Subject: Hanging robot for our laser cutting cells

Hello,

We build cutting cells for sheet-metal shops and want our own robot arm for them: six axes, hung upside down from a gantry over a slatted cutting table. We expect to make 50 a year. Please design the arm, gantry, table and cutting head. The laser, chiller, controller, fume extraction and guarding are ours.

Our customers cut stainless sheets up to 2 × 5 m, which operators slide along by hand at 0.6 to 0.8 m above the floor. The head must cut out to 1.2 m from the arm's vertical axis, over at least half a circle, and return to a point within ±0.1 mm. For other jobs the arm must carry 20 kg on an ISO 9409-1-50-4-M6 flange, with the load's centre up to 100 mm beyond the flange and 50 mm off its axis.

The bay is 5.5 × 7 m with a concrete floor and 3.4 m of headroom. The arm has to go up in one lift on a 300 kg hoist. With the power off, nothing may sink. A full-speed run into the end of an axis's travel must not write off the arm.

The laser gives 3 kW through an 8 mm fibre with a water-cooled QBH plug (2 l/min, 4 bar). The fibre may not bend tighter than 200 mm while it moves. Cutting gas is nitrogen at 16 bar. Our controller runs six 400 V servo motors. Operators must be able to change the nozzle and the protective glass at the machine within five minutes.

We are a machine builder with a good fabrication shop. Our machining centre takes pieces up to 700 mm; longer ones go on a router that isn't exact enough for fits. At this volume there is no money for moulds or dies. Parts and labour should stay under €60,000 a cell.

Regards,
Head of automation

The designer's answer:

## What sizes the arm

Two cases matter. Cutting sets the geometry: a light head, upright, 1.2 m out, on a sheet 0.7 m above the floor. The 20 kg load sets the joints, with the arm stretched out level.

| Choice | Taken | Weighed against it | What settles it |
|---|---|---|---|
| Mounting | fixed at mid-beam | carriage along the beam | the fixed arm covers the field; a carriage adds rail, drive and moving cables to a €60,000 cell |
| Beam | H with its lower half closed | plain H | twist, below |
| Wrist motors | in the forearm | behind the elbow, on nested shafts | two 1.7 kg motors at 0.57 and 0.64 m cost the elbow 20 N·m of its 410 |
| Fibre | outside the arm | through the joints | the roll joint's lined bore is 28 mm, and the fibre can't turn at R 200 inside the elbow |
| Covers | sintered nylon | moulded | no moulds |

## Reaching the sheet from above

The shoulder hangs 2,178 mm above the floor and 150 mm off the swivel axis. The links are 770 and 805 mm. With the nozzle 1 mm over a 3 mm sheet, the wrist centre is at 904 mm, 1,274 mm below the shoulder. The straight arm then reaches √(1,575² − 1,274²) = 926 mm sideways. With the 150 mm offset and the head's 325 mm, the nozzle cuts out to 1.40 m.

## A beam that must not twist

The arm stretched across the beam twists it with about 1.2 kN·m. Two 330 × 16 plates and a 350 × 12 web make the H. An 8 mm floor closes its lower half to a box of 366 × 161 mm between wall centres, with J = 4A²/Σ(s/t) ≈ 1.4 × 10⁸ mm⁴. Over half the 4,240 mm span, each side taking half the torque, that is 0.0001 rad, or 0.2 mm at a nozzle 2 m below. In a plain H the two plates would bend 0.5 mm up and down against each other, which gives up to 5 mm.

The arm bolts to a milled pad, levelled on four shims under a welded shoe, so that welding distortion doesn't reach the base.

## Six joints

All motors have spring-applied brakes. Masses are estimates: upper arm 28 kg, elbow 32, forearm 18, wrist 5. About the shoulder they and the load make 28·0.385 + 32·0.8 + 18·1.3 + 5·1.6 + 20·1.775 = 103 kg·m, or 1,010 N·m.

| Axis | Drive | Holds at worst | Rated | Brake at joint |
|---|---|---|---|---|
| 1 swivel | 3 kW, gears and cycloidal, 122:1 | no weight; about 165 kg·m² | 930 N·m | 1,460 N·m |
| 2 shoulder | 3 kW, cycloidal, 161:1 | 1,010 N·m | 1,200 | 1,930 |
| 3 elbow | 1.5 kW, cycloidal, 126:1 | 350 | 410 | 756 |
| 4 roll | 400 W, belt and strain wave, 75:1 | 43 | 65 | 112 |
| 5 bend | 400 W, belt and strain wave, 80:1 | 43 | 63 | 120 |
| 6 twist | 400 W, belt, mitre gears and strain wave, 50:1 | 10 | 33 | 75 |

The main bearings come inside the reducers. Axis 1 is hollow for the leads, so its motor stands 125 mm to the side. Its ground gear pair has 0.08 mm of backlash: 0.08/96/36.75 × 1,400 = 0.03 mm at the nozzle. The mitre pair adds 0.1/20/50 × 200 = 0.02 mm.

## Running into the end of an axis

Stretched out at 190°/s, the swivel carries ½ · 165 · 3.32² ≈ 910 J, or 1,060 J with its rotor. Each stop on axes 1 and 2 is a soft aluminium block with a 24 × 20 mm nose. Upsetting by 14 mm takes that energy at a mean of 76 kN. The block is then changed. Axis 3 has a smaller block with two noses. It must take ½ · 29 · 3.67² ≈ 195 J and its rotor's share; whether it can is still to be worked out.

A fixed stop would take its own width out of the swivel's full turn. So a dog on the turret swings a pawl by 22.5° either way, against one of two blocks.

## What each family is made of

| Pieces | Material | Process, and what it asks |
|---|---|---|
| Portal and table | S235 | sawn sections and laser-cut plate, welded |
| Slats | S235, 3 mm | laser; loose in slots |
| Base, turret | ductile iron | sand cast, milled; weight here doesn't load the shoulder |
| Upper arm, elbow, forearm, wrist | A356 | sand cast round cores, with draft and machining stock |
| Covers | PA12 | sintered, painted |
| Shafts, bearing seats | C45 | turned, ground at the fits |
| Head | 6061, brass, copper | turned and milled from bar |
| Stop blocks | 1050 aluminium | laser |

The upper arm is 1,006 mm long, too long for the machining centre. The router machines its two seats, but not to a fit. A turned spigot centres each hub in its reducer, and the spigots' holes are reamed in one jig, 770 mm apart.

## Fibre, hoses and leads

One corrugated conduit holds the fibre, gas, water and sensor lead. It is slit lengthwise, because the fibre's plug doesn't pass its bore. Split glands on the head, forearm and turret part it into loops, and a spring balancer hung from the beam's front carries the last.

Fifteen motor, encoder and earth leads run inside the arm, apart from hanging loops at the shoulder and elbow and the last stretch to motors 1 and 2. They pass loose through the 50 mm bore of the swivel's tube, hang on along the axis and turn back to their clips. That gives the harness leads about 0.62 m to twist in: 180/0.62 = 290° a metre, against a rating of 360°.

## A head the operator can service

Bought lenses of f 100 and f 150 sit in a turned body and barrel. The protective glass is held in a drawer behind two thumb screws, so it comes out without taking the head apart. A sprung seal under the drawer holds the gas. The nozzle screws into a ceramic ring, which insulates it so that it can sense its distance to the sheet. A magnetic breakaway lets the head go if it strikes something.

## A bed that burns away

The bed is 2.56 × 5.7 m, with its tips at 700 mm. Its 76 slats weigh under 5 kg each and lift out by hand.

The end beams are cut from the legs' 150 × 100 section and lie 10 mm under the tips, so that a sheet slides out over them. At the side beams' height, 20 mm above the tips, they would stop a 5 m sheet after 0.77 m.

## Building and servicing it

Floor plates are anchored first; the columns bolt to them and the beam goes on top. The arm is built base-down, turned over in a frame, lifted onto two dowels and held by four M16 screws. Each axis is then set to zero with a two-pin gauge. The head and the conduit follow, and the table is anchored under the arm last. The connector plate pulls out 100 mm on its leads, so the encoder batteries are changed on the hanging arm.

## Check against the brief

One change called for below is not yet in the model: the stops of axes 4 to 6, with the shorter travel of axes 4 and 6.

| Target | Verdict |
|---|---|
| 20 kg at the stated offsets | holding torque met on every axis, with about 15% in hand at elbow and shoulder; the reducers' bearings are to be confirmed with their makers |
| Cut out to 1.2 m | met: 1.40 m |
| Half a circle | to be tested: the conduit should allow about 215° of swivel. The bed's near edge is 1.18 m from the axis, so at the full 1.2 m about 204° of that lies over the slats. An edge at 0.98 m would cost acos(0.98/1.2) − acos(1.18/1.2) = 25° and leave about 179° |
| ±0.1 mm | to be tested |
| 2 × 5 m sheets, 0.6 to 0.8 m high | size and height met: 2.56 × 5.7 m bed at 0.7 m; sliding met only in part: over the low end beams a 5 m sheet can travel up to 7 − 5 = 2 m, if the guarding leaves that room past the table. The table's long end reaches 4.21 m from the axis, so the sheet's end on that side comes no nearer than 4.21 − 2 = 2.21 m, and at most 5 − (2.21 − 1.40) = 4.2 m of its length comes under the nozzle. You have to tell us whether sheets can be turned end for end or run out of the bay |
| Bay 5.5 × 7 × 3.4 m | met with the controller's limits on the arm: 4.86 × 6.4 × 3.01 m, head swung out past the table's end |
| 300 kg hoist | about 230 kg estimated; to be weighed with its frame |
| Nothing sinks | met by the brakes above |
| End-stop crash | to be tested on axes 1 to 3; missed on the wrist axes, which have no stops and rely on the controller. Before release axes 4 to 6 need crushable stops, and axes 4 and 6, which now turn through 540° and 720°, must be kept to less than one turn, so that a fixed stop can end them; the energy to be taken, and the weight and length that the stops add to the wrist, have to be worked out |
| Fibre at R 200 | to be tested over the whole field |
| Nitrogen at 16 bar | to be tested; glass and seal are rated for 25 bar |
| 3 kW, water at 2 l/min and 4 bar | to be tested; the fibre's socket is rated for 3 kW and 2 l/min |
| ISO flange, six 400 V motors | met: four M6 and a 6 mm dowel hole on a 50 mm circle, 31.5 mm recess; one 400 V motor an axis |
| Five-minute change | to be tested |
| €60,000 | not costed, so parts and labour have to be priced before release; the fixed mounting, welded portal, sand castings and head made from bar serve it |

Trade-offs I accept:

- The conduit limits the shoulder to about 40° forward, and the furthest cut needs 36°.
- Leads that have taken a set will twist more than the even figure, so they need a life test.
- Fully stretched, the head reaches up to 2.2 m, but the columns' inner faces are at 1.96 m, and an arm raised well past level could reach the ceiling. The controller must keep it clear of both.
- The focus moves ±9 mm. At its lowest, a beam that fills the 18 mm nozzle tube would be about 2.4 mm wide inside the 1.5 mm nozzle, so that setting needs a narrower beam or a wider nozzle.

design.py (build123d, millimetres) builds the pieces and their assembly, and ends with product, the parts list, where each made piece names the folder of its shop programs. Its other words: bodies: what moves as one, the first standing still; joins: how the copies of a body hold; joints: a tree, each at 0 in the pose drawn; stops: copies that meet at the end of a range; couples: gears, screws, belts and cables; followers: pushed along until they touch; cables: drawn only; order: each copy with the way it comes from, and how far; show: about six seconds of the product at work; stands: false if it is held, hung or bolted down; mounted: what a wall, door or bench holds; pushed: stays until it is moved on; yearly: how many are made in a year; spec: the ratings, loads, sizes and flows of such a product; drives: what moves each axis; tools: tool points with their payload; tolerances: datums, sizes and fits that matter, by piece. Part 1 of 6:

FILE: design.py
"""Six-axis laser cutting arm that hangs under a fixed portal, over a slatted cutting table."""

import functools
import math
from bisect import bisect
from collections import namedtuple
from itertools import accumulate

from build123d import *


# A pattern of holes: the face that they start from, their places on it, and what makes them (drill, tap, ream, bore, mill, or a jig, whose counterbore ends in the drill's point).
# Of holes for a "dowel" the last is a slot that points at the face's middle, and only sets the angle.
Holes = namedtuple("Holes", "face spots d depth kind sink pitch", defaults=("drill", None, None))
Servo = namedtuple("Servo", "side square flange body encoder pilot pilot_h pcd screw shaft collar tip key end_screw")
Reducer = namedtuple("Reducer", "od flange pcd n screw body depth rise out_d out_pcd out_n out_screw ratio")
WAYS = {"+X": (1, 0, 0), "-X": (-1, 0, 0), "+Y": (0, 1, 0), "-Y": (0, -1, 0), "+Z": (0, 0, 1), "-Z": (0, 0, -1)}
CENTRE = [(0, 0)]


def facing(way, x=0, y=0, z=0):
    """The plane through a point that looks along an axis."""
    return Plane((x, y, z), x_dir=(0, 1, 0) if way[1] == "X" else (1, 0, 0), z_dir=WAYS[way])


def polar(r, angle, x=0, y=0):
    return x + r * math.cos(math.radians(angle)), y + r * math.sin(math.radians(angle))


def circle_of(pcd, n, start=0):
    return [polar(pcd / 2, start + 360 * k / n) for k in range(n)]


def corners(a, b, x=0, y=0):
    return [(x + i * a / 2, y + j * b / 2) for i, j in ((1, 1), (-1, 1), (-1, -1), (1, -1))]


def stepped(z, *steps):
    """The (diameter, z) line of a turned face that starts at z and runs through steps of (diameter, end)."""
    starts = [z, *(end for _, end in steps)]
    return [point for (d, end), start in zip(steps, starts) for point in ((d, start), (d, end))]


# ---- Standard sizes
PITCH = {3: 0.5, 4: 0.7, 5: 0.8, 6: 1, 8: 1.25, 10: 1.5, 12: 1.75, 16: 2, 20: 2.5}
TAP_DRILL = {3: 2.5, 4: 3.3, 5: 4.2, 6: 5, 8: 6.8, 10: 8.5, 12: 10.2, 16: 14, 20: 17.5}
CLEAR = {3: 3.4, 4: 4.5, 5: 5.5, 6: 6.6, 8: 9, 10: 11, 12: 13.5, 16: 18, 20: 22}
CAP_HEAD = {3: (5.5, 2.5), 4: (7, 3), 5: (8.5, 4), 6: (10, 5), 8: (13, 6), 10: (16, 8), 12: (18, 10), 16: (24, 14), 20: (30, 17)}  # ISO 4762: head, key
BUTTON_HEAD = {5: (9.5, 2.75, 3)}  # ISO 7380: head, height, key
HEX_HEAD = {12: (18, 7.5), 16: (24, 10), 20: (30, 12.5)}  # ISO 4017: across flats, height
NUT = {16: (24, 14.8)}  # ISO 4032: across flats, height
WASHER = {5: (5.5, 18, 2), 10: (10.5, 20, 2), 12: (13, 24, 2.5), 16: (17, 30, 3), 20: (21, 37, 3)}  # ISO 7094 for M5, ISO 7089 above
LEAD = 0.5  # lead-in of seats and spigots
EDGE_BREAK = 0.3  # cut edges that lie open to the hand are dressed to this chamfer at the bench, before welding and painting
DRAFT = 1.5  # of castings, degrees
STOCK = 2  # left on castings for machining

SHOULDER_OUT, SHOULDER_UP, UPPER_ARM, FOREARM, FLANGE_OUT = 150, 465, 770, 805, 100
SWIVEL_POSE, SHOULDER_POSE, ELBOW_POSE, BEND_POSE = -94, -54, 133, -11
SWIVEL_RANGE, SHOULDER_RANGE, ELBOW_RANGE = (-180, 180), (-105, 155), (-150, 163)
ROLL_RANGE, BEND_RANGE, TWIST_RANGE = (-270, 270), (-145, 145), (-360, 360)

# ---- Motors and reducers
MAIN_MOTOR = Servo(130, 130, 14, 205, 50, 110, 5, 145, 8, 22, 8, 55, 6, 8)
ELBOW_MOTOR = Servo(100, 104, 10, 130, 35, 95, 3, 115, 8, 19, 6, 45, 6, 8)
WRIST_MOTOR = Servo(60, 60, 7, 104, 24, 50, 3, 70, 4, 14, 3, 30, 5, 5)
SWIVEL_RV = Reducer(250, 22, 233, 14, 10, 199, 14, 60, 160, 122, 9, 12, 36.75)
SHOULDER_RV = Reducer(221, 22, 202, 12, 10, 182, 28, 50, 150, 116, 12, 12, 161)
ELBOW_RV = Reducer(159, 18, 145, 16, 6, 130, 20, 43, 110, 84, 9, 10, 126)
ROLL_SW = Reducer(147, 11, 132, 12, 5, 115, 32.5, 25, 97, 72, 12, 5, 50)
BEND_SW = Reducer(112, 8, 102, 12, 4, 90, 12, 21, 76, 57, 12, 4, 80)
TWIST_SW = Reducer(95, 8, 84, 12, 3, 74, 22, 16, 62, 46, 8, 4, 50)
KEY_RISE = {5: 2, 6: 2.5}  # DIN 6885: how far a key stands out of its shaft
KEYWAY = {5: 2.3, 6: 2.8}  # and the keyway's depth in the hub
O_CORD, O_SQUEEZED, O_GROOVE = 2, 1.6, 2.7
O_RINGS = {"Swivel": (195, O_CORD), "Shoulder": (178, O_CORD), "Elbow": (126, O_CORD), "Deck": (100, O_CORD), "Hub": (60, O_CORD), "Main motor": (112, 1.5), "Elbow motor": (96, 1.5),
           "Trunnion": (67, 1.5), "Twist": (75, 1.5), "Lens": (33, O_CORD), "Glass": (22, O_CORD), "Focus": (42.5, O_CORD)}  # bore, cord
FIT = 0.04  # on the diameter: the play of a pilot, h7 in H7
TIGHT, PRESS = 0.01, 0.09  # the grip of a bearing's ring on its ground seat, and of a turned collar


def spigot(d):
    return d - FIT


def straddle(unit):
    """The angle at which a flange's screws straddle the link's centre lines."""
    return 180 / unit.n


def case_taps(unit, face, depth, start=0):
    return Holes(face, circle_of(unit.pcd, unit.n, start), unit.screw, depth, "tap")


def output_holes(unit, face, depth, sink=None):
    return Holes(face, circle_of(unit.out_pcd, unit.out_n), CLEAR[unit.out_screw], depth, "drill", sink)


def case_holes(unit):
    return Holes(facing("+Z", z=unit.flange), circle_of(unit.pcd, unit.n), CLEAR[unit.screw], unit.flange)


def output_taps(unit):
    return Holes(facing("+Z", z=unit.rise), circle_of(unit.out_pcd, unit.out_n), unit.out_screw, min(2 * unit.out_screw + 1, unit.out_screw + 9), "tap")


def end_tap(motor, face):
    """The thread in the end of a shaft, for the screw that holds its gear or pulley."""
    return Holes(face, CENTRE, motor.end_screw, 2 * motor.end_screw + 3, "tap")


def motor_taps(motor, face, depth):
    return Holes(face, circle_of(motor.pcd, 4, 45), motor.screw, depth, "tap")


def seat(face, d, depth, kind="bore"):
    return Holes(face, CENTRE, d, depth, kind)


def o_ring_recess(face, name):
    """The O-ring lies against its wall, and the face that closes it squeezes the cord by a fifth."""
    bore, cord = O_RINGS[name]
    return seat(face, bore + 2 * cord, cord * O_SQUEEZED / O_CORD, "mill")


def seat_under(recess, d, depth):
    """A seat in the floor of a recess, so deep under the recess's face."""
    return seat(recess.face.offset(-recess.depth), d, depth - recess.depth)


def ports(face, spots, depth):
    """M10 x 1 for screw plugs and hose fittings."""
    return Holes(face, spots, 10, depth, "tap", None, 1)


def gland_hole(face, depth):
    return Holes(face, CENTRE, GLAND_D, depth, "tap", None, GLAND_PITCH)


def zero_hole(face):
    """Each axis has two, one in either link: the two pins of the mastering gauge enter them only at the axis's zero."""
    return Holes(face, CENTRE, 4, 6, "ream")


def radial_taps(across, z, d, depth, count, start=0):
    """Threads for set screws, evenly spaced round a piece that is so far across."""
    return [Holes(Plane((x, y, z), x_dir=(0, 0, 1), z_dir=(x, y, 0)), CENTRE, d, depth, "tap") for x, y in circle_of(across, count, start)]


def earth_tap(face, x, y, depth=7):
    return Holes(face, [(x, y)], 5, depth, "tap")


GLAND_D, GLAND_PITCH, SPOT_FACE, BLANKING_L = 32, 1.5, 4, 5
STOP_SCREW, STOP_D, STOP_DEPTH, STOP_BOSS = 20, 46, 34, 38  # each stop is a crush block on the head of a cap screw
STOP_BOSS_H = STOP_DEPTH + 12
# Stretched out with 20 kg at full speed, axes 1 and 2 carry 1060 and 960 J, rotors included. The block's soft nose upsets by 14 at 53 to 110 kN to take that, and is then changed
CRUSH_W, CRUSH_T, CRUSH_REACH, CRUSH_EYE, CRUSH_PAD_T = 24, 20, 51, CAP_HEAD[STOP_SCREW][0] + 0.4, 3
CRUSH_FACE = CRUSH_REACH + CRUSH_PAD_T
CRUSH_TAP, = radial_taps(STOP_D, CRUSH_T / 2, 5, (STOP_D - CRUSH_EYE) / 2, 1, 90)

# ---- The head's conduit, corrugated NW 23, and the three split glands that grip it: on the head, the forearm and the turret
CONDUIT_D, CONDUIT_BORE, FIBRE_D = 28.5, 22.6, 8
HOLDER_D, HOLDER_THREAD, HOLDER_H, HOLDER_NUT = 40, 14, 30, (50, 7)  # M40 x 1.5; of the nut: across flats, height
HOLDER_RIM, HOLDER_THROAT = 32, 30  # round a gland's hole, and the gap by which the conduit goes in from the side

# ---- Portal
SPAN, COLUMN, COLUMN_WALL, COLUMN_TOP = 4240, 320, 10, 2640
FLOOR_PLATE, FLOOR_T, FOOT, FOOT_T, ANCHOR_SQUARE = 620, 25, 520, 25, 430
FOOT_TOP = FLOOR_T + FOOT_T
ANCHORS = corners(ANCHOR_SQUARE, ANCHOR_SQUARE) + circle_of(ANCHOR_SQUARE, 4)
FLOOR_TAPS = Holes(facing("+Z", z=FLOOR_T), ANCHORS, 20, FLOOR_T, "tap")
FLOOR_ANCHOR_SQUARE = 564
ANCHOR_THREAD, ANCHOR_HOLE, ANCHOR_DEPTH = {12: 14.5, 16: 18.8}, {12: 16, 16: 20}, {12: 95, 16: 125}  # concrete screws, by the size of their drill: across the thread, hole in the plate, depth in the floor
FLOOR_HOLES = Holes(FLOOR_TAPS.face, corners(FLOOR_ANCHOR_SQUARE, FLOOR_ANCHOR_SQUARE), ANCHOR_HOLE[16], FLOOR_T)
FLOOR_EARTH_TAP = earth_tap(FLOOR_TAPS.face, 285, -150, 10)
GUSSET_OUT, GUSSET_H, GUSSET_TOE, GUSSET_GAP, PLATE_T = 95, 330, 10, 210, 10
KNEE_OUT, KNEE_DOWN = 270, 400
KNEE_ANGLE, KNEE_SLOPE = math.degrees(math.atan2(KNEE_OUT, KNEE_DOWN)), math.hypot(KNEE_OUT, KNEE_DOWN)
KNEE_STRIP = COLUMN / 2 - PLATE_T
CAP_BACK, CAP_FRONT, CAP_W, CAP_T, BOLT_ROW = 235, 460, 490, 20, 218
CAP_BOLTS = [(x, side * BOLT_ROW) for x in (-205, 5, 215, 425) for side in (1, -1)] + [(-205, 80), (-205, -80)]
BEAM_L, BEAM_H, BEAM_WEB, BEAM_WEB_T, BEAM_FLANGE_T = SPAN + 2 * CAP_BACK, 330, 350, 12, 16
BEAM_Z, BEAM_FACE = COLUMN_TOP + 2 * CAP_T, BEAM_WEB / 2 + BEAM_FLANGE_T
DIAPHRAGMS = (190, 1100, 1900)  # each way from the middle
BEAM_FLOOR_L, BEAM_FLOOR_T = 2 * DIAPHRAGMS[-1] + PLATE_T, 8  # closes the beam's lower half to a box, against twisting
DIAPHRAGM_H = (BEAM_H - BEAM_WEB_T) / 2 - BEAM_FLOOR_T
PAD_L, PAD_T, SHOE_T, PAD_BOLT_PITCH = 400, 24, 12, 330
SHIM_D, SHIM_T = 50, 1  # the milled pad is levelled on four laminated shims, so that the welded shoe doesn't strain it
MOUNT_Z = BEAM_Z - SHOE_T - SHIM_T - PAD_T
BASE_BOLT_SQUARE, DOWEL, DOWEL_L, DOWEL_PITCH, DOWEL_SLOT = 276, 12, 24, 304, 2
PAD_TAPS = Holes(facing("+Z", z=PAD_T), corners(PAD_BOLT_PITCH, 2 * BOLT_ROW), 16, PAD_T, "tap")
PAD_BASE_TAPS = Holes(facing("-Z"), corners(BASE_BOLT_SQUARE, BASE_BOLT_SQUARE), 16, PAD_T, "tap")
PAD_DOWELS = Holes(facing("-Z"), circle_of(DOWEL_PITCH, 2), DOWEL, DOWEL_L / 2, "ream")
SIGN, SIGN_Z, SMALL_SIGN, SMALL_SIGN_Z, SIGN_T = (300, 420), 2115, (220, 450), 1860, 1
HANGER_X, HANGER, HANGER_DROP, CLEAT_X, CLEAT = 675, (50, 80), 20, 535, (50, 30)
HANGER_TAP = Holes(facing("+Z", z=PLATE_T), [(0, -HANGER_DROP)], 10, PLATE_T, "tap")
CLEAT_TAP = Holes(HANGER_TAP.face, CENTRE, 6, PLATE_T, "tap")
BACK_CLEATS = [(900, 20), (10, 170), (340, 170)]  # along the beam and up its back, for the conduit, the power cable and the signal cable
BALANCER_D, BALANCER_W, BALANCER_DROP, BALANCER_LUG = 90, 46, 88, 10

# ---- Table
TABLE_X, TABLE_Y, TABLE_W, TABLE_L, TABLE_TOP, SLAT_TIP = 100, -1145, 2800, 5970, 720, 700
SIDE_W, SIDE_H, TUBE_WALL, TUBE_R, RAIL, RAIL_SHORT = 100, 200, 5, 10, 80, 160
SIDE_Z, SIDE_X, TABLE_INSIDE = TABLE_TOP - SIDE_H, (TABLE_W - SIDE_W) / 2, TABLE_W - 2 * SIDE_W
END_H, END_TOP = 150, SLAT_TIP - 10  # the end beams lie under the slats' tips, so that a sheet slides out over them
LEG_W, LEG_L, LEG_FOOT, LEG_FOOT_T = 100, 150, (170, 230), 15
LEG_Y, LEG_TOP = (-2710, -250, 2190), SIDE_Z - RAIL  # from the table's middle
LEG_GUSSET = (170, 150)
FOOT_HOLES = Holes(facing("+Z", z=LEG_FOOT_T), [(0, 93), (0, -93)], ANCHOR_HOLE[12], LEG_FOOT_T)
FOOT_EARTH_TAP = earth_tap(FOOT_HOLES.face, 68, -90, 10)
LEG_HOLE = Holes(facing("-Y", y=-LEG_L / 2, z=100), CENTRE, 40, TUBE_WALL)
PLUG_HOLE = Holes(facing("-X", x=-SIDE_W / 2, z=485), [(-15, 0)], 50, TUBE_WALL)
RAIL_HOLES = Holes(facing("-X", x=-RAIL / 2), [(0, -z) for z in (280, 2080, 3770)], 40, TUBE_WALL)
BUMPER, BUMPER_L = (90, 140), 70
BUMPER_TAP = Holes(facing("+Z", z=PLATE_T), CENTRE, 10, PLATE_T, "tap")
SLAT_T, SLAT_H, SLAT_L, SLAT_PITCH, SLAT_TOOTH, SLAT_GULLET, SLAT_LAND = 3, 90, 2560, 75, 40, 25, 3
CARRIER_SLOTS, CARRIER_H, CARRIER_T, CARRIER_SLOT, CARRIER_X = 38, 135, 6, 3.8, (-1100, 0, 1100)
CARRIER_L = CARRIER_SLOTS * SLAT_PITCH
SLAT_Y = [(k + 0.5) * SLAT_PITCH - CARRIER_L for k in range(2 * CARRIER_SLOTS)]
BLANK_D, SHEET_T, OFFCUT = 420, 3, (2400, 220)
BLANK_SPOTS = [(-650, -460), (-440, -1110), (-970, -3080), (-970, -3640), (-500, -3400), (-200, -2850), (1170, -930), (700, -1440),
               (1150, -1490), (1170, -1950), (1080, -430), (700, 1310), (1150, 1280), (-510, -2080), (720, -900)]
OFFCUT_SPOTS = [(150, 400, 0), (150, -2420, 0), (360, -1050, 90)]

# ---- Base: z runs from the mounting face along axis 1, and the connector box lies toward -x
BASE_SQUARE, BASE_CORNER, BASE_FLANGE, BASE_D, BASE_TOP_D, BASE_H, BASE_WALL, BASE_FLARE = 340, 30, 22, 290, 280, 161, 9, 18
BASE_RIM_D, DECK_SEAT, DECK_T, DECK_WEB, DECK_PILOT = 258, 125, 20, 14, 4
BOX_BACK, BOX_FRONT, BOX_W, BOX_H, BOX_WALL, BOX_END, BOX_WINDOW = 330, 85, 240, 180, 8, 12, (184, 120)
TUBE_D, TUBE_BORE, TUBE_COLLAR, TUBE_COLLAR_T, TUBE_TOP, TUBE_LEAD = 60, 50, 70, 14, 312, 6
HARNESS_D, GROMMET_T, BUSH_BORE, BUSH_L, BUSH_LIP = 22, 20, 46, 14, 2
# The leads from the base's connectors, in the order of their clamp: diameter, and place in the harness or (x and z of the turret) in the cable tube
HARNESS_LEADS = {"elbow earth": (3, -1.3, -2.7), "forearm earth": (3, -7.1, -3.9), "motor 6": (6, 2, -6.3), "motor 5": (6, 6.3, -1.9), "motor 4": (6, 1, 1.3), "motor 3": (7, -6, 1.1),
                 "encoder 3": (5, -3.1, 6.4), "encoder 4": (5, 2, 6.8), "encoder 5": (5, 6.1, 3.7), "encoder 6": (5, -3.6, -6.1)}
TURRET_LEADS = {"turret earth": (4, 18, 2), "motor 1": (10, -7, -13), "motor 2": (10, 5, -14), "encoder 1": (6, -16, -8), "encoder 2": (6, 15, -8)}
LEADS = dict(sorted((HARNESS_LEADS | TURRET_LEADS).items(), key=lambda lead: "encoder" in lead[0]))
COMB, COMB_X, COMB_WEB, COMB_SCREWS, COMB_SQUEEZE = (14, 156, 10), -175, 2, 138, 0.4  # half of their clamp, which lies on a rib in the box
COMB_ENDS = [0, *accumulate(d + COMB_WEB for d, _, _ in LEADS.values())]
COMB_LANES = {name: (a + b - COMB_ENDS[-1]) / 2 for name, a, b in zip(LEADS, COMB_ENDS, COMB_ENDS[1:])}
BASE_COMB_TAPS = Holes(facing("+Z", COMB_X, z=BASE_FLANGE), [(0, side * COMB_SCREWS / 2) for side in (1, -1)], 5, BASE_FLANGE, "tap")
BASE_COMB_ACCESS = Holes(facing("+Z", COMB_X, z=BOX_H), BASE_COMB_TAPS.spots, 9, BOX_WALL)  # a key reaches the clamp's screws through these, on the hanging arm; then plugged
BASE_BOLTS = Holes(facing("+Z", z=BASE_FLANGE + STOCK), corners(BASE_BOLT_SQUARE, BASE_BOLT_SQUARE), CLEAR[16], BASE_FLANGE + STOCK, "drill", (32, STOCK))
BASE_DOWELS = Holes(facing("-Z"), [(0, side * DOWEL_PITCH / 2) for side in (1, -1)], DOWEL, 14, "dowel")
BASE_TOOLING = Holes(facing("+Z", z=DECK_SEAT + DECK_PILOT), circle_of(224, 8, 22.5), 9, DECK_WEB)  # for the fixture, then plugged
BASE_PILOT = seat(facing("+Z", z=DECK_SEAT + DECK_PILOT), SWIVEL_RV.out_d, DECK_PILOT)
BASE_RECESS = o_ring_recess(facing("+Z", z=DECK_SEAT), "Deck")
BASE_TUBE_SEAT = seat_under(BASE_RECESS, TUBE_COLLAR, TUBE_COLLAR_T)
BASE_CARRIER_HOLES = output_holes(SWIVEL_RV, facing("-Z", z=DECK_SEAT - DECK_T), DECK_T)
VENT_ANGLE = 220  # between two screws
BASE_VENT = ports(BASE_CARRIER_HOLES.face, [polar(43, VENT_ANGLE)], DECK_T - BASE_RECESS.depth)  # at the top of the hanging swivel's grease room
BASE_EARTH_TAP = earth_tap(BASE_CARRIER_HOLES.face, *polar(76, 180))
BASE_LIFTING_TAPS = Holes(BASE_BOLTS.face, corners(196, 304), 12, BASE_BOLTS.depth, "tap")  # for the frame that turns the arm over and lifts it
BASE_ZERO = zero_hole(facing("+X", BASE_TOP_D / 2 + 1, z=BASE_H - 11))
# The swivel's stop: a dog on the turret swings a pawl against one of two stops, so that the axis makes a whole turn and no more
PAWL_X, PAWL_L, PAWL_HUB, PAWL_NOSE, PAWL_T, PAWL_SWING, PAWL_BEARS, PAWL_PAD, PAWL_PAD_X = -285, 97.5, 26, 15.5, 25, 22.5, 72, (176, 220), -230
PAWL_POINT = (110, 0, 6)  # the dog picks the pawl up by this short, greased point, and doesn't lock on it
PAWL_FLANK = PAWL_SWING - math.degrees(math.asin((PAWL_HUB - PAWL_NOSE) / PAWL_L))
PAWL_STOP = polar(PAWL_BEARS, PAWL_FLANK, *polar(PAWL_HUB + CRUSH_FACE, PAWL_FLANK + 90, PAWL_X))
PIVOT_D, PIVOT_L, PIVOT_SCREW, PIVOT_THREAD, PIVOT_HEAD, PIVOT_PLAY = 20, 40, 16, 22, (30, 14, 10), 1  # ISO 7379; of the head: across, high, key
BASE_PIVOT_TAP = Holes(facing("+Z", PAWL_X, z=BOX_H), CENTRE, PIVOT_SCREW, PIVOT_L - PAWL_T + PIVOT_THREAD + 2, "tap", (PIVOT_D, PIVOT_L - PAWL_T - PIVOT_PLAY))
PAWL_HOLE = Holes(facing("+Z", z=PAWL_T), CENTRE, PIVOT_D + 0.25, PAWL_T)
BASE_STOP_TAPS = Holes(facing("+Z", z=BOX_H), [(PAWL_STOP[0], side * PAWL_STOP[1]) for side in (1, -1)], STOP_SCREW, STOP_DEPTH, "tap")
PANEL, PANEL_T, GASKET_T, GASKET_SQUEEZED = (228, 168), 5, 2, 1.6  # connector plate and all on it
PANEL_SCREWS = corners(170, 144) + corners(202, 60) + [(0, 72), (0, -72)]
BASE_PANEL_TAPS = Holes(facing("-X", x=-BOX_BACK, z=BOX_H / 2), PANEL_SCREWS, 5, 7, "tap")
POWER_SOCKET, POWER_CUT, POWER_SCREWS, POWER_SPOT = (140, 43), (112, 35), (130, 32), (-8, 33)  # size 24 B industrial connector
SIGNAL_FLANGE, SIGNAL_CUT, SIGNAL_SCREWS, SIGNAL_SPOT = 50.8, 45, (39.7, 39.7), (62, -28)  # MIL-DTL-5015 receptacle, shell 28
PANEL_FACE = facing("+Z", z=PANEL_T)
PANEL_POWER_TAPS = Holes(PANEL_FACE, corners(*POWER_SCREWS, *POWER_SPOT), 4, PANEL_T, "tap")
PANEL_SIGNAL_TAPS = Holes(PANEL_FACE, corners(*SIGNAL_SCREWS, *SIGNAL_SPOT), 3, PANEL_T, "tap")
PANEL_VENT = ports(PANEL_FACE, [(78, 44)], PANEL_T)
BOARD, BOARD_T, BOARD_SPOT, BOARD_HOLES, STANDOFF = (120, 56), 1.6, (-28, -28), (110, 46), 12
BOARD_PLUG, CELL_SPOTS, HOLDER_HOLES = (-44, 0), [(22, 12), (22, -12)], 17
PANEL_STANDOFFS = Holes(PANEL_FACE, corners(*BOARD_HOLES, *BOARD_SPOT), 4.2, PANEL_T)
PANEL_EARTH_TAP = earth_tap(facing("-Z"), -85, -44, PANEL_T)

# ---- Turret: y runs along axis 1, z along axis 2 toward the upper arm
TURRET_SEAT = DECK_SEAT + SWIVEL_RV.rise
NECK_D, NECK_TOP, DRUM_D, DRUM_TOP, GEAR_ROOM_D, GEAR_ROOM = 254, 206, 290, 300, 266, (216, 283)
GEAR_MODULE, GEAR_TEETH, PINION_TEETH, BACKLASH = 2, 96, 29, 0.04  # the reducer maker's ground pair; the backlash is that of each wheel
GEAR_CENTRES = GEAR_MODULE * (GEAR_TEETH + PINION_TEETH) / 2
GEAR_SEAT, GEAR_W, GEAR_PILOT, GEAR_PILOT_H, GEAR_WEB, GEAR_BORE, GEAR_DISH, GEAR_PCD = 247, 22, 100, 3, 11, 66, 170, 84
GEAR_TAPS = Holes(facing("-Z", z=TURRET_SEAT - GEAR_SEAT), circle_of(GEAR_PCD, 6), 6, 11, "tap")
GEAR_HOLES = Holes(facing("+Z", z=GEAR_WEB), GEAR_TAPS.spots, CLEAR[6], GEAR_WEB)
PINION_HUB, PINION_HUB_L, PINION_W, PINION_WASHER_D, PINION_WASHER_T = 40, 30, 24, 28, 5
PAD_TOP, PAD_LOW, PAD_W, PAD_END, PAD_FACED = 305, 218, 148, 197, 56
BARREL_R, CHEEK_NEAR, CHEEK_FAR, CHEEK_WALL, CHEEK_EDGE = 144, 12, 122, 12, 10
CHEEK = [(-70, 250, 36), (95, 255, 42), (SHOULDER_OUT, SHOULDER_UP, BARREL_R), (-122, 348, 36)]  # circles that its outline wraps
BOWL_D, MOTOR_2_SEAT, MOTOR_2_WALL, SHOULDER_SEAT, CHEEK_WINDOW = 240, 45, 21, 125, (84, 56)
WINDOW_X, WINDOW_SILL, WINDOW_R = -4, TUBE_TOP + 4 + CHEEK_WINDOW[1], 14
SEAL, SEAL_LOW = (TUBE_D, 80, 8), 276  # DIN 3760
SHOULDER_STOP_R, SHOULDER_STOP_PAST, SHOULDER_LUG_ANGLE, SHOULDER_LUG = 153, 2, -15, (172, 60, 127)  # the upper arm's lug (reach, width, lower face) meets each block square, just past the range
SHOULDER_STOP_ANGLES = {side: 90 + SHOULDER_LUG_ANGLE - end + side * SHOULDER_STOP_PAST for side, end in zip((1, -1), SHOULDER_RANGE)}
DOG_REACH, DOG_LOW, DOG_TOP, DOG_TIP, DOG_ROOT = 205, 187, 215, 12, (100, 0, 40)  # meets the swivel's pawl, and stays on it while the block is crushed
TURRET_CASE_SEAT = seat(facing("-Y", y=TURRET_SEAT), SWIVEL_RV.body, 17)
TURRET_CASE_TAPS = case_taps(SWIVEL_RV, TURRET_CASE_SEAT.face, 21)
TURRET_SEAL_SEAT = seat(facing("-Y", y=SEAL_LOW), SEAL[1], SEAL[2])
TURRET_MOTOR_1_RECESS = o_ring_recess(facing("+Y", y=PAD_TOP, z=-GEAR_CENTRES), "Main motor")
TURRET_MOTOR_1_SEAT = seat_under(TURRET_MOTOR_1_RECESS, MAIN_MOTOR.pilot, 7)
TURRET_MOTOR_1_TAPS = motor_taps(MAIN_MOTOR, TURRET_MOTOR_1_RECESS.face, 14)
TURRET_PLUGS = ports(facing("+Y", y=DRUM_TOP + 4), [(86, 44), (-86, 44)], DRUM_TOP + 4 - GEAR_ROOM[1])
TURRET_RV_SEAT = seat(facing("+Z", SHOULDER_OUT, SHOULDER_UP, SHOULDER_SEAT), SHOULDER_RV.body, 34)
TURRET_RV_TAPS = case_taps(SHOULDER_RV, TURRET_RV_SEAT.face, 21, straddle(SHOULDER_RV))
TURRET_MOTOR_2_FACE = seat(facing("-Z", SHOULDER_OUT, SHOULDER_UP, MOTOR_2_SEAT - STOCK), 196, STOCK, "mill")
TURRET_MOTOR_2_RECESS = o_ring_recess(facing("-Z", SHOULDER_OUT, SHOULDER_UP, MOTOR_2_SEAT), "Main motor")
TURRET_MOTOR_2_SEAT = seat_under(TURRET_MOTOR_2_RECESS, MAIN_MOTOR.pilot, MOTOR_2_WALL)
TURRET_MOTOR_2_TAPS = motor_taps(MAIN_MOTOR, TURRET_MOTOR_2_RECESS.face, 14)
SHOULDER_PORT = ports(TURRET_MOTOR_2_RECESS.face, [(78, 0)], MOTOR_2_WALL)
TURRET_STOP_TAPS = Holes(TURRET_RV_SEAT.face, [polar(SHOULDER_STOP_R, angle, *polar(SHOULDER_LUG[1] / 2 + CRUSH_FACE, angle + side * 90)) for side, angle in SHOULDER_STOP_ANGLES.items()], STOP_SCREW, STOP_DEPTH, "tap")
TURRET_TOOLING = Holes(facing("+Z", z=CHEEK_FAR), [(-62, 388), (-24, 452), (-122, 346)], 6.6, CHEEK_FAR + CHEEK_NEAR)  # they drain the cheek too
TURRET_EARTH_TAP = earth_tap(facing("-Z", z=CHEEK_FAR - CHEEK_WALL), 20, -356)
TURRET_GLAND_FACE = seat(facing("+Z", -82, 329, CHEEK_FAR), 50, STOCK, "mill")  # in the sector that the upper arm never sweeps
TURRET_GLAND = gland_hole(TURRET_GLAND_FACE.face.offset(-STOCK), CHEEK_WALL - STOCK)
TURRET_CLIP_TAPS = Holes(facing("-Z", z=-CHEEK_NEAR), [(-82, -362), (82, -329)], 6, CHEEK_WALL, "tap")  # for the leads of motors 1 and 2
# Past the cable tube the leads hang on along the swivel's axis, on both sides of the cheek's near wall, and turn back to their gland and clips
Loop = namedtuple("Loop", "x z end r")  # where it hangs, how far along the axis, and the radius of its turn
HARNESS_LOOP, SILL_LANE = Loop(-4, 14, 478, 32), -22
MOTOR_LOOPS = {"motor 1": Loop(-15, -38, 540, 40), "encoder 1": Loop(-24, -38, 549, 49), "motor 2": Loop(-6, SILL_LANE, 540, 40), "encoder 2": Loop(3, SILL_LANE, 531, 31)}
TRIM_L, TRIM_LEG, TRIM_WALL, TRIM_BACK, TRIM_GRIP = CHEEK_WINDOW[0] - 2 * WINDOW_R, 12, 2, 3, 0.6  # the rubber on the window's sill, which parts them
TURRET_ZEROS = [zero_hole(facing("+X", DOG_REACH, (DOG_LOW + DOG_TOP) / 2)), zero_hole(facing("+X", SHOULDER_OUT + BARREL_R - 2, SHOULDER_UP, 104))]
# The conduit's outrigger stands on a pad in the sector that the upper arm never sweeps, and reaches out behind the shoulder
OUTRIGGER_PAD, OUTRIGGER_SPOT, OUTRIGGER_Z, OUTRIGGER_DROP, OUTRIGGER_T, OUTRIGGER_KNEE, OUTRIGGER_EYE = (64, 28), (20, 252), 158, 88, 6, 142, (320, 172)
TURRET_OUTRIGGER_TAPS = Holes(facing("+Z", *OUTRIGGER_SPOT, OUTRIGGER_Z), circle_of(40, 2), 8, 16, "tap")
OUTRIGGER_HOLES = Holes(facing("+Y", y=OUTRIGGER_T, z=OUTRIGGER_DROP), TURRET_OUTRIGGER_TAPS.spots, CLEAR[8], OUTRIGGER_T)

# ---- Upper arm: x runs from the shoulder to the elbow, z along their axes
ARM_MID, ARM_WALL = 178, 9
ARM_ROWS = [(-140, -140, 140, 150, 243, 4, ARM_MID), (70, -130, 114, 150, 241, 4, ARM_MID), (170, -112, 62, 150, 236, 3.5, ARM_MID),
            (290, -104, 28, 149, 230, 3.5, ARM_MID), (430, -100, 20, 138, 221, 3.5, ARM_MID), (570, -98, 42, 124, 211, 3.5, ARM_MID),
            (690, -97, 84, 114, 203, 4, ARM_MID), (866, -96, 96, 112, 200, 4, ARM_MID)]
ARM_ENDS = dict(start=(140, "hub"), end=(96, "hub"))
ELBOW_SEAT, HUB_PILOT, HUB_COVER_T = 85, 4, 3
Hub = namedtuple("Hub", "x unit seat skirt_d skirt_z plate top boss_d opening cover_pcd cowl")  # insides
SHOULDER_HUB = Hub(0, SHOULDER_RV, SHOULDER_SEAT + SHOULDER_RV.rise, 266, 128, 22, 249, 206, 166, 184, 66)
ELBOW_HUB = Hub(UPPER_ARM, ELBOW_RV, ELBOW_SEAT + ELBOW_RV.rise, 188, 88, 20, 202, 160, 124, 140, 62)
HUBS = (SHOULDER_HUB, ELBOW_HUB)
RIMS_FREE = (360, 280)  # degrees of each hub's rim
# Each hub is centred by a turned spigot, which is pressed into a reamed hole and enters the bore of the reducer's output; both holes are reamed in one jig. The recess round the output is clear of it.
# The arm is too long for the machining centre, which would bore the two recesses to fit
OUTPUT_PILOT_D, HUB_SPIGOT_D, HUB_SPIGOT_TIGHT, HUB_SPIGOT_L, HUB_SPIGOT_OUT, HUB_ROOM = 40, 25, 0.04, 18, 7, 0.6
ARM_SEATS = [seat(facing("-Z", h.x, z=h.seat - HUB_PILOT), h.unit.out_d + HUB_ROOM, HUB_PILOT) for h in HUBS]
ARM_SPIGOT_HOLES = [Holes(facing("-Z", h.x, z=h.seat), CENTRE, HUB_SPIGOT_D, h.plate, "ream") for h in HUBS]
ARM_HUB_FACES = [seat(facing("+Z", h.x, z=h.seat + h.plate + STOCK), h.opening - 12, STOCK, "mill") for h in HUBS]
ARM_HUB_HOLES = [output_holes(h.unit, facing("+Z", h.x, z=h.seat + h.plate), h.plate) for h in HUBS]
ARM_RECESSES = [o_ring_recess(facing("-Z", h.x, z=h.seat), "Hub") for h in HUBS]
HUB_SPIGOT_PORT = ports(facing("+Z", z=HUB_SPIGOT_L), CENTRE, 10)
COWL_TOP, COWL_WALL = 58, 4  # the hubs' covers
ARM_COVER_TAPS = [Holes(facing("+Z", h.x, z=h.top), circle_of(h.cover_pcd, 6), 5, 10, "tap") for h in HUBS]
ELBOW_STOP_R, ELBOW_LUG = 118, (134, 30, 90)  # reach, width, lower face
ELBOW_LUG_ANGLE = 180 - sum(ELBOW_RANGE) / 2
ELBOW_CRUSH_W, ELBOW_CRUSH_T, ELBOW_CRUSH_REACH = 12, 15, 30.5  # the lug meets each nose of the elbow's crush block square, just past the range
ELBOW_CRUSH_ANGLE = 90 + math.degrees(math.asin((ELBOW_LUG[1] / 2 + ELBOW_CRUSH_REACH) / ELBOW_STOP_R))
ELBOW_CRUSH_TAP, = radial_taps(STOP_D, ELBOW_CRUSH_T / 2, CRUSH_TAP.d, CRUSH_TAP.depth, 1)
ARM_EARTH_TAP = earth_tap(ARM_HUB_HOLES[0].face, 0, 28)
ARM_ZEROS = [zero_hole(facing("-Y", h.x, -h.skirt_d / 2 + 1, h.skirt_z + 11)) for h in HUBS]
ARM_CLAMP_TAPS = [Holes(face, CENTRE, 8, 22, "tap", (26, SPOT_FACE)) for face in (facing("+Y", 440, 30, ARM_MID), facing("+Z", 300, -40, 235))]  # the eye on the edge is spare; the conduit's is behind the link
ARM_TOOLING = Holes(facing("+Z", z=240), [(190, -62), (400, -62), (610, -30)], 6.6, 140)  # for the fixture, then plugged
ARM_TOOLING_WALLS = [(155, 229), (146, 218), (125, 204)]  # the middle of both walls at each
ARM_HUB_TOOLING = [Holes(facing("+Z", h.x, z=h.top), circle_of(h.cover_pcd, 3, 90), ARM_TOOLING.d, h.top - h.seat + HUB_PILOT) for h in HUBS]  # each hub is screwed down on its rim while both seats are faced; then plugged

# ---- Elbow: x runs along the forearm, z along axis 3
ELBOW_MID, ELBOW_WALL, DOME_WALL, ELBOW_NOSE, ROLL_SEAT, DOME_RIM, DOME_END, DOME_GAP = -10, 7, 3.5, 219, 195, -45, 160, 0.4
ELBOW_ROWS = [(-112, -96, 138, -148, 80, (3.2, 2.4), ELBOW_MID), (60, -98, 140, -146, 80, (3.2, 2.4), ELBOW_MID), (125, -98, 137, -124, 80, (3.2, 2.4), ELBOW_MID),
              (170, -95, 124, -102, 81, (2.7, 2.3), ELBOW_MID), (200, -89, 101, -90, 82, 2.2, ELBOW_MID), (ELBOW_NOSE + STOCK, -83, 83, -84, 83, (2.15, 1.9), ELBOW_MID)]
ELBOW_ENDS = dict(start=(112, "dome"))
PLINTH, PLINTH_NEAR, PLINTH_FAR = [(-22, 60), (196, 60), (196, 152), (-22, 184)], -36, 62  # its far wall closes the taps of the roll motor's bracket
MOTOR_3_SEAT, MOTOR_3_WALL, MOTOR_4_FACE = 45, 19, 125
BELT_PITCH, BELT_W, BELT_LAND, BELT_BACK = 5, 9, 0.57, 1.2  # HTD 5M
GROOVE_R, GROOVE_DEPTH, GROOVE_FLANK, TOOTH_TIP_R = 1.6, 2.2, 6, 0.5  # ISO 13050, H5M
PULLEY_TEETH, ROLL_TEETH, ROLL_BELT_TEETH, PULLEY_W, PULLEY_HUB, PULLEY_FLANGE = 24, 36, 64, 13, 9, 43
PULLEY_OUT, PULLEY_BOSS, PULLEY_BOSS_L = 16.5, 28, 8  # a motor's pulley stands so far off the flange, locked on the keyed shaft by two set screws in its boss
PULLEY_TAPS = radial_taps(PULLEY_BOSS, -PULLEY_BOSS_L / 2, 4, (PULLEY_BOSS - WRIST_MOTOR.shaft) / 2, 4)[:2]  # over the key, and square to it


def pitch_r(teeth):
    return teeth * BELT_PITCH / (2 * math.pi)


def belt_centres(n1, n2, teeth):
    free = (teeth - (n1 + n2) / 2) * BELT_PITCH
    return (free + math.sqrt(free**2 - 8 * (pitch_r(n1) - pitch_r(n2)) ** 2)) / 4


ROLL_CENTRES = belt_centres(ROLL_TEETH, PULLEY_TEETH, ROLL_BELT_TEETH)
ROLL_BORE, ROLL_INPUT_D, ROLL_INPUT_END, ROLL_INPUT_PCD = 36, 54, 39.5, 45
ROLL_INPUT_TAPS = Holes(facing("-Z", z=-ROLL_INPUT_END), circle_of(ROLL_INPUT_PCD, 6), 4, 8, "tap")
ROLL_PULLEY_TEETH_W, ROLL_PULLEY_FLANGE, ROLL_PULLEY_PILOT = 12, 62, 3
ROLL_PULLEY_W, LINER_D, LINER_BORE, LINER_COLLAR, LINER_L = 14, 33, 28, 44, 90
BRACKET_T, BRACKET_FOOT, BRACKET_W, BRACKET_DROP, BRACKET_TOP, BRACKET_BACK = 4, 44, 92, 45, 34, 28
BRACKET_CORNER, BRACKET_PAD = 14, (62, 20)
BRACKET_SCREWS = corners(76, 16, 0, -BRACKET_BACK)  # across the motor, and back from its face
ROLL_PULLEY_HOLES = Holes(facing("-Z"), ROLL_INPUT_TAPS.spots, CLEAR[4], ROLL_PULLEY_W)
MOTOR_HOLE = WRIST_MOTOR.pilot + 0.4
BRACKET_TAPS = motor_taps(WRIST_MOTOR, facing("-Z"), BRACKET_T)
DOME_SCREWS = [(-86, -32), (-86, 72), (30, -85), (30, 127), (143, -83), (143, 119)]
DOME_BOSS, DOME_BOSS_H = 15, 18
ELBOW_RV_SEAT = seat(facing("+Z", z=ELBOW_SEAT), ELBOW_RV.body, ELBOW_SEAT - MOTOR_3_SEAT - MOTOR_3_WALL)
ELBOW_RV_TAPS = case_taps(ELBOW_RV, ELBOW_RV_SEAT.face, 19, straddle(ELBOW_RV))
ELBOW_STOP_TAP = Holes(facing("+Z", z=ELBOW_SEAT), [(ELBOW_STOP_R, 0)], STOP_SCREW, STOP_DEPTH, "tap")
ELBOW_MOTOR_RECESS = o_ring_recess(facing("-Z", z=MOTOR_3_SEAT), "Elbow motor")
ELBOW_MOTOR_SEAT = seat_under(ELBOW_MOTOR_RECESS, ELBOW_MOTOR.pilot, MOTOR_3_WALL)
ELBOW_MOTOR_TAPS = motor_taps(ELBOW_MOTOR, ELBOW_MOTOR_RECESS.face, 12)
ELBOW_PORT = ports(ELBOW_MOTOR_RECESS.face, [(-59, 0)], MOTOR_3_WALL)
ELBOW_BRACKET_TAPS = Holes(facing("-Z", MOTOR_4_FACE, ROLL_CENTRES, BRACKET_DROP), [(back, -across) for across, back in BRACKET_SCREWS], 5, 10, "tap")
ELBOW_DOME_TAPS = Holes(facing("-Z", z=DOME_RIM), [(x, -y) for x, y in DOME_SCREWS], 4, 10, "tap")
ELBOW_NOSE_BORE = seat(facing("+X", ELBOW_NOSE), 150, ELBOW_NOSE - ROLL_SEAT, "mill")
ELBOW_ROLL_SEAT = seat(facing("+X", ROLL_SEAT), ROLL_SW.body, 34)
ELBOW_ROLL_TAPS = case_taps(ROLL_SW, ELBOW_ROLL_SEAT.face, 11, straddle(ROLL_SW))
ELBOW_EARTH_TAP = earth_tap(ELBOW_MOTOR_RECESS.face, 0, 61)
ELBOW_GLAND, GLAND_BOSS = gland_hole(facing("+X", 200, 128, ELBOW_MID), 32), 46
ELBOW_ZEROS = [zero_hole(facing("-Y", 0, -ELBOW_RV.od / 2 - 3, ELBOW_SEAT - 8)), zero_hole(facing("-Y", ELBOW_NOSE - 6, -86))]
ELBOW_TOOLING = Holes(facing("+Z", z=ELBOW_SEAT - 5), [(80, -44), (-38, 84), (40, 84)], 6.6, 50)  # for the fixture, then plugged

# ---- Forearm tube: z runs from the roll reducer's output face
TUBE_START, WRIST_START = ROLL_SEAT + ROLL_SW.rise, 505
FORE_L, FORE_WEB, FORE_FLANGE_D, FORE_FLANGE_T, FORE_SPIGOT, FORE_PCD = WRIST_START - TUBE_START, 11, 156, 11, 120, 142
FORE_HEEL, FORE_NECK, FORE_NECK_Z, FORE_FRONT, FORE_RELIEF, FORE_RELIEF_L, FORE_WALL, OUTPUT_PILOT = 146, 106, 48, 130, 127, 12, 8, 2

FORE_MOUTH, FORE_SEAT, FORE_CLAMP_Z, FORE_CLAMP_SQUEEZE = 106, 112, FORE_L - 36, 1.2  # the cored mouth is bored for the leads' clamp, down to a shoulder
FORE_LEADS = ("motor 5", "encoder 5", "forearm earth", "encoder 6", "motor 6")
LINER_RING, COIL_R, COIL_TURNS = 7, 30, 2  # they lie in a ring in the roll liner, and in a coil from there to their clamp
FORE_LANES = {name: 180 + 360 * k / len(FORE_LEADS) for k, name in enumerate(FORE_LEADS)}
FORE_OUTPUT_HOLES = output_holes(ROLL_SW, facing("+Z", z=FORE_WEB), FORE_WEB)
FORE_SPOT_FACES = Holes(facing("+Z", z=FORE_WEB + STOCK), circle_of(ROLL_SW.out_pcd / 2, ROLL_SW.out_n), 50, STOCK, "mill")  # plunged, for the screws' heads
FORE_FLANGE_HOLES = Holes(facing("+Z", z=FORE_L), circle_of(FORE_PCD, 8, 22.5), CLEAR[6], FORE_FLANGE_T)
FORE_DOWEL = Holes(FORE_FLANGE_HOLES.face, [(FORE_PCD / 2, 0)], 6, FORE_FLANGE_T, "dowel")
FORE_ZERO = zero_hole(facing("-X", -FORE_HEEL / 2, z=3))
EAR_OUT, EAR_SIDE, EAR_AHEAD, EAR_T, EAR_SCREWS = 124, 46, 48, 4, (3, 4)  # the conduit's ear lies under the two uppermost screws of the flange, and leads it across the forearm, to the back
EAR_HOLES = Holes(facing("+Z", z=EAR_T), [FORE_FLANGE_HOLES.spots[k] for k in EAR_SCREWS], CLEAR[6], EAR_T)

# ---- Wrist housing: in the elbow's coordinates
WRIST_R, WRIST_SIDE, COVER_TOP, COVER_WALL = 74, 72, 97, 3
WRIST_ROWS = [(WRIST_START - STOCK, -79, 79, -79, 79, 2, 0), (526, -77, 77, -91, 91, 2.9, 0), (552, -75, 75, -COVER_TOP, COVER_TOP, 4, 0),
              (680, -WRIST_R, WRIST_R, -COVER_TOP, COVER_TOP, 4.4, 0), (FOREARM + WRIST_R, -WRIST_R, WRIST_R, -COVER_TOP, COVER_TOP, 4.4, 0)]
WRIST_ENDS = dict(end=(WRIST_R, "hub"))
FORK_BACK, FORK_GAP, FORK_HUB_GAP, FORK_HUB_D, BEND_FLOOR = 687, 104, 90, 132, 54.5
BEND_BELT_TEETH, TWIST_BELT_TEETH, PULLEY_Z = 118, 90, 77
MOTOR_5_X = FOREARM - belt_centres(PULLEY_TEETH, PULLEY_TEETH, BEND_BELT_TEETH)
MOTOR_6_X = FOREARM - belt_centres(PULLEY_TEETH, PULLEY_TEETH, TWIST_BELT_TEETH)
LEDGE_Z, LEDGE, MOTOR_PLATE, MOTOR_PLATE_T, PLATE_SCREWS, SLOT_TRAVEL = PULLEY_Z - PULLEY_OUT, (74, 114), (68, 110), 6, (44, 95), 4
LEDGE_CORNER = 6.5
MOTOR_PLATE_TAPS = motor_taps(WRIST_MOTOR, facing("-Z"), MOTOR_PLATE_T)
BAY_X, BAY, BAY_WINDOW = 605, (148, 122, 96), (142, 80)
COVER_SCREWS = [(x, side * 61) for x in (590, 690, 765) for side in (1, -1)] + [polar(62.5, a, FOREARM) for a in (40, -40)]
COVER_GRIP, COVER_RING, COVER_DISH = 4, (84, 72), (705, 40)
SIDES = (facing("+Z", z=WRIST_SIDE), facing("-Z", z=-WRIST_SIDE))
WRIST_COUNTERBORES = [Holes(side, [(FOREARM, 0)], BEND_SW.od + 1, WRIST_SIDE - BEND_FLOOR, "mill") for side in SIDES]
WRIST_SEATS = [seat(facing(way, FOREARM, z=z), BEND_SW.body, BEND_FLOOR - FORK_HUB_GAP / 2) for way, z in (("+Z", BEND_FLOOR), ("-Z", -BEND_FLOOR))]
WRIST_SEAT_TAPS = [case_taps(BEND_SW, s.face, s.depth) for s in WRIST_SEATS]
WRIST_PLATE_TAPS = [Holes(facing(way, x, z=z), corners(*PLATE_SCREWS), 5, LEDGE_Z - BAY[2] / 2, "tap") for way, x, z in (("+Z", MOTOR_5_X, LEDGE_Z), ("-Z", MOTOR_6_X, -LEDGE_Z))]
WRIST_COVER_TAPS = [Holes(side, COVER_SCREWS, 4, 10, "tap") for side in SIDES]
WRIST_EARTH_TAP = earth_tap(facing("-X", BAY_X + BAY[0] / 2), -36, 0, FORK_BACK - BAY_X - BAY[0] / 2)
WRIST_TOOLING = [Holes(side, [(520, 0), (722, 38), (722, -38)], 6.6, 30, "jig", (13, 6)) for side in SIDES]  # for the fixture; the four that go through the cheeks are plugged
WRIST_TUBE_SEAT = seat(facing("-X", WRIST_START), FORE_SPIGOT, 4)
WRIST_TUBE_TAPS = Holes(WRIST_TUBE_SEAT.face, FORE_FLANGE_HOLES.spots, 6, 15, "tap")
WRIST_DOWEL = Holes(WRIST_TUBE_SEAT.face, FORE_DOWEL.spots, FORE_DOWEL.d, 8, "ream")
WRIST_ZERO = zero_hole(facing("-Y", FOREARM, -WRIST_R + 2, 60))

# ---- Wrist body: from the wrist centre, x along axis 6 and z along axis 5
BODY_D, BODY_SIDE, BODY_NOSE_D, BODY_FLARE_D, TWIST_SEAT, BODY_CAVITY, BODY_FLOOR, BODY_PASSAGE = 96, 43.5, 86, 97, 70, 66, 31, 48
TRUNNION_SEAT, TRUNNION_D, TRUNNION_T, TRUNNION_PCD, TRUNNION_END, SUPPORT_Z = 36, 86, 6, 78, 70, 50
CROSS_BEARING, SUPPORT_BEARING = (15, 28, 7, 19.2), (40, 52, 7, 44)  # 6902 and 6808: bore, outside, width, inner ring's outside
MITRE_MODULE, MITRE_TEETH, MITRE_BACK, MITRE_TOE, MITRE_BACKLASH = 2, 20, 30, 14, 0.05  # the backlash is each gear's share
CROSS_SEAL, CROSS_SEAL_Z = (20, 35, 7), 33  # DIN 3760
BEND_OUTPUT = BEND_FLOOR + BEND_SW.flange - BEND_SW.rise
BODY_PILOT = seat(facing("+Z", z=BODY_SIDE), BEND_SW.out_d, BODY_SIDE - BEND_OUTPUT)
BODY_OUTPUT_HOLES = output_holes(BEND_SW, facing("+Z", z=BEND_OUTPUT), BEND_OUTPUT - BODY_FLOOR)
BODY_TRUNNION_FACE = seat(facing("-Z", z=-BODY_SIDE), TRUNNION_D + 2, BODY_SIDE - TRUNNION_SEAT, "mill")
BODY_TRUNNION_RECESS = o_ring_recess(facing("-Z", z=-TRUNNION_SEAT), "Trunnion")
BODY_BORE = seat_under(BODY_TRUNNION_RECESS, BODY_CAVITY, TRUNNION_SEAT + BODY_FLOOR)
BODY_TRUNNION_TAPS = Holes(BODY_TRUNNION_RECESS.face, circle_of(TRUNNION_PCD, 6, 30), 4, 8, "tap")
BODY_TWIST_RECESS = o_ring_recess(facing("+X", TWIST_SEAT), "Twist")
BODY_TWIST_SEAT = seat_under(BODY_TWIST_RECESS, TWIST_SW.body, TWIST_SW.depth + 1)
BODY_TWIST_TAPS = case_taps(TWIST_SW, BODY_TWIST_RECESS.face, 9, straddle(TWIST_SW))
BODY_PORTS = [ports(facing(way, y=y), CENTRE, (BODY_D - BODY_CAVITY) / 2) for way, y in (("+Y", BODY_D / 2), ("-Y", -BODY_D / 2))]  # grease goes in at the lower, and out at the upper
BODY_ZEROS = [zero_hole(facing("-Y", 0, -BODY_D / 2, 36)), zero_hole(facing("-Y", TWIST_SEAT - 7, -BODY_FLARE_D / 2))]
CAP_D, CAP_H, CAP_GRIP = 99, 15, 4
CAP_HOLES = Holes(facing("+Z", z=CAP_H), BODY_TWIST_TAPS.spots, CLEAR[3], CAP_H - TWIST_SW.flange, "drill", (6.5, CAP_H - TWIST_SW.flange - CAP_GRIP))
TRUNNION_HOLES = Holes(facing("+Z", z=TRUNNION_SEAT + TRUNNION_T), BODY_TRUNNION_TAPS.spots, CLEAR[4], TRUNNION_T)
CARRIER_HOLES = case_holes(BEND_SW)
CROSS_Z = (CROSS_SEAL_Z + CROSS_SEAL[2] + 1, TRUNNION_END - CROSS_BEARING[2])  # where the cross shaft's bearings begin
CROSS_ENDS = (MITRE_TOE + 0.5, PULLEY_Z + PULLEY_HUB - 0.5)
CROSS_TAPS = [end_tap(WRIST_MOTOR, facing(way, z=z)) for way, z in zip(("-Z", "+Z"), CROSS_ENDS)]
KEY_L, KEY_DEPTH, KEY_Z, SPACER_D = 8, 3, (MITRE_BACK - 6, PULLEY_Z + 4.5), 19  # DIN 6885 A 5 x 5

# ---- Tool flange: ISO 9409-1-50-4-M6
FLANGE_D, FLANGE_T, FLANGE_PCD, FLANGE_RECESS, FLANGE_RECESS_H = 63, FLANGE_OUT - TWIST_SEAT - TWIST_SW.rise, 50, 31.5, 6
FLANGE_SPIGOT = 30  # into the reducer's output
FLANGE_TAPS = Holes(facing("+Z", z=FLANGE_T), circle_of(FLANGE_PCD, 4, 45), 6, FLANGE_T, "tap")
FLANGE_DOWEL = Holes(FLANGE_TAPS.face, [(FLANGE_PCD / 2, 0)], 6, 7, "ream")
FLANGE_HOLES = Holes(FLANGE_TAPS.face, circle_of(TWIST_SW.out_pcd, TWIST_SW.out_n, 22.5), CLEAR[4], FLANGE_T, "drill", (7.5, 4.5))
FLANGE_ZERO = zero_hole(facing("-X", -FLANGE_D / 2, z=5))

# ---- Cutting head: z runs up the beam from the nozzle's tip
ADAPTER_L, ADAPTER_D, ADAPTER_BORE, ADAPTER_FLOOR, BREAKAWAY_D, BREAKAWAY_L, BREAKAWAY_PCD, ADAPTER_FLANGE = 134, 74, 63, 11, 98, 46, 86, 10
HEAD_PLATE, HEAD_PLATE_T, HEAD_FLAT, HEAD_MOUNT = (98, 70), 16, 29, 200
HEAD_OUT = ADAPTER_L + BREAKAWAY_L + HEAD_PLATE_T + HEAD_FLAT
NOZZLE_D, NOZZLE_H, NOZZLE_THREAD, ORIFICE, CERAMIC_TOP, CERAMIC_THREAD = 26, 12, 14, 1.5, 24, 20  # M14 x 1 and M20 x 1
SNOUT_D, SNOUT_BORE, SNOUT_FLANGE, SNOUT_FLANGE_T, SNOUT_SCREWS = 26, 18, 86, 12, (48, 32)
HEAD_D, HEAD_LOW, HEAD_TOP, HEAD_PCD, BARREL_D, BARREL_TOP = 70, 100, 239, 58, 46, 301
LENS_D, LENS_T, LENS_SEAT, LENS_ROOM, APERTURE, LENS_LEDGE = 37, 7, 37.1, 40, 30, 3  # four screws shift the focus lens in its room, until the beam is in the middle of the nozzle
# The cover glass is screwed into a drawer, on an O-ring. The drawer slides over a sprung seal, which holds the gas, and its front shuts the slot against fume with a foam gasket
GLASS_D, GLASS_T, RETAINER_D, RETAINER_PITCH, RETAINER_H = 28, 4, 30, 1, 4.7
DRAWER_W, DRAWER_H, DRAWER_PLAY, DRAWER_FLOOR, DRAWER_FLAT, DRAWER_LEAD = 38, 14, 0.2, 5, 24, 0.8
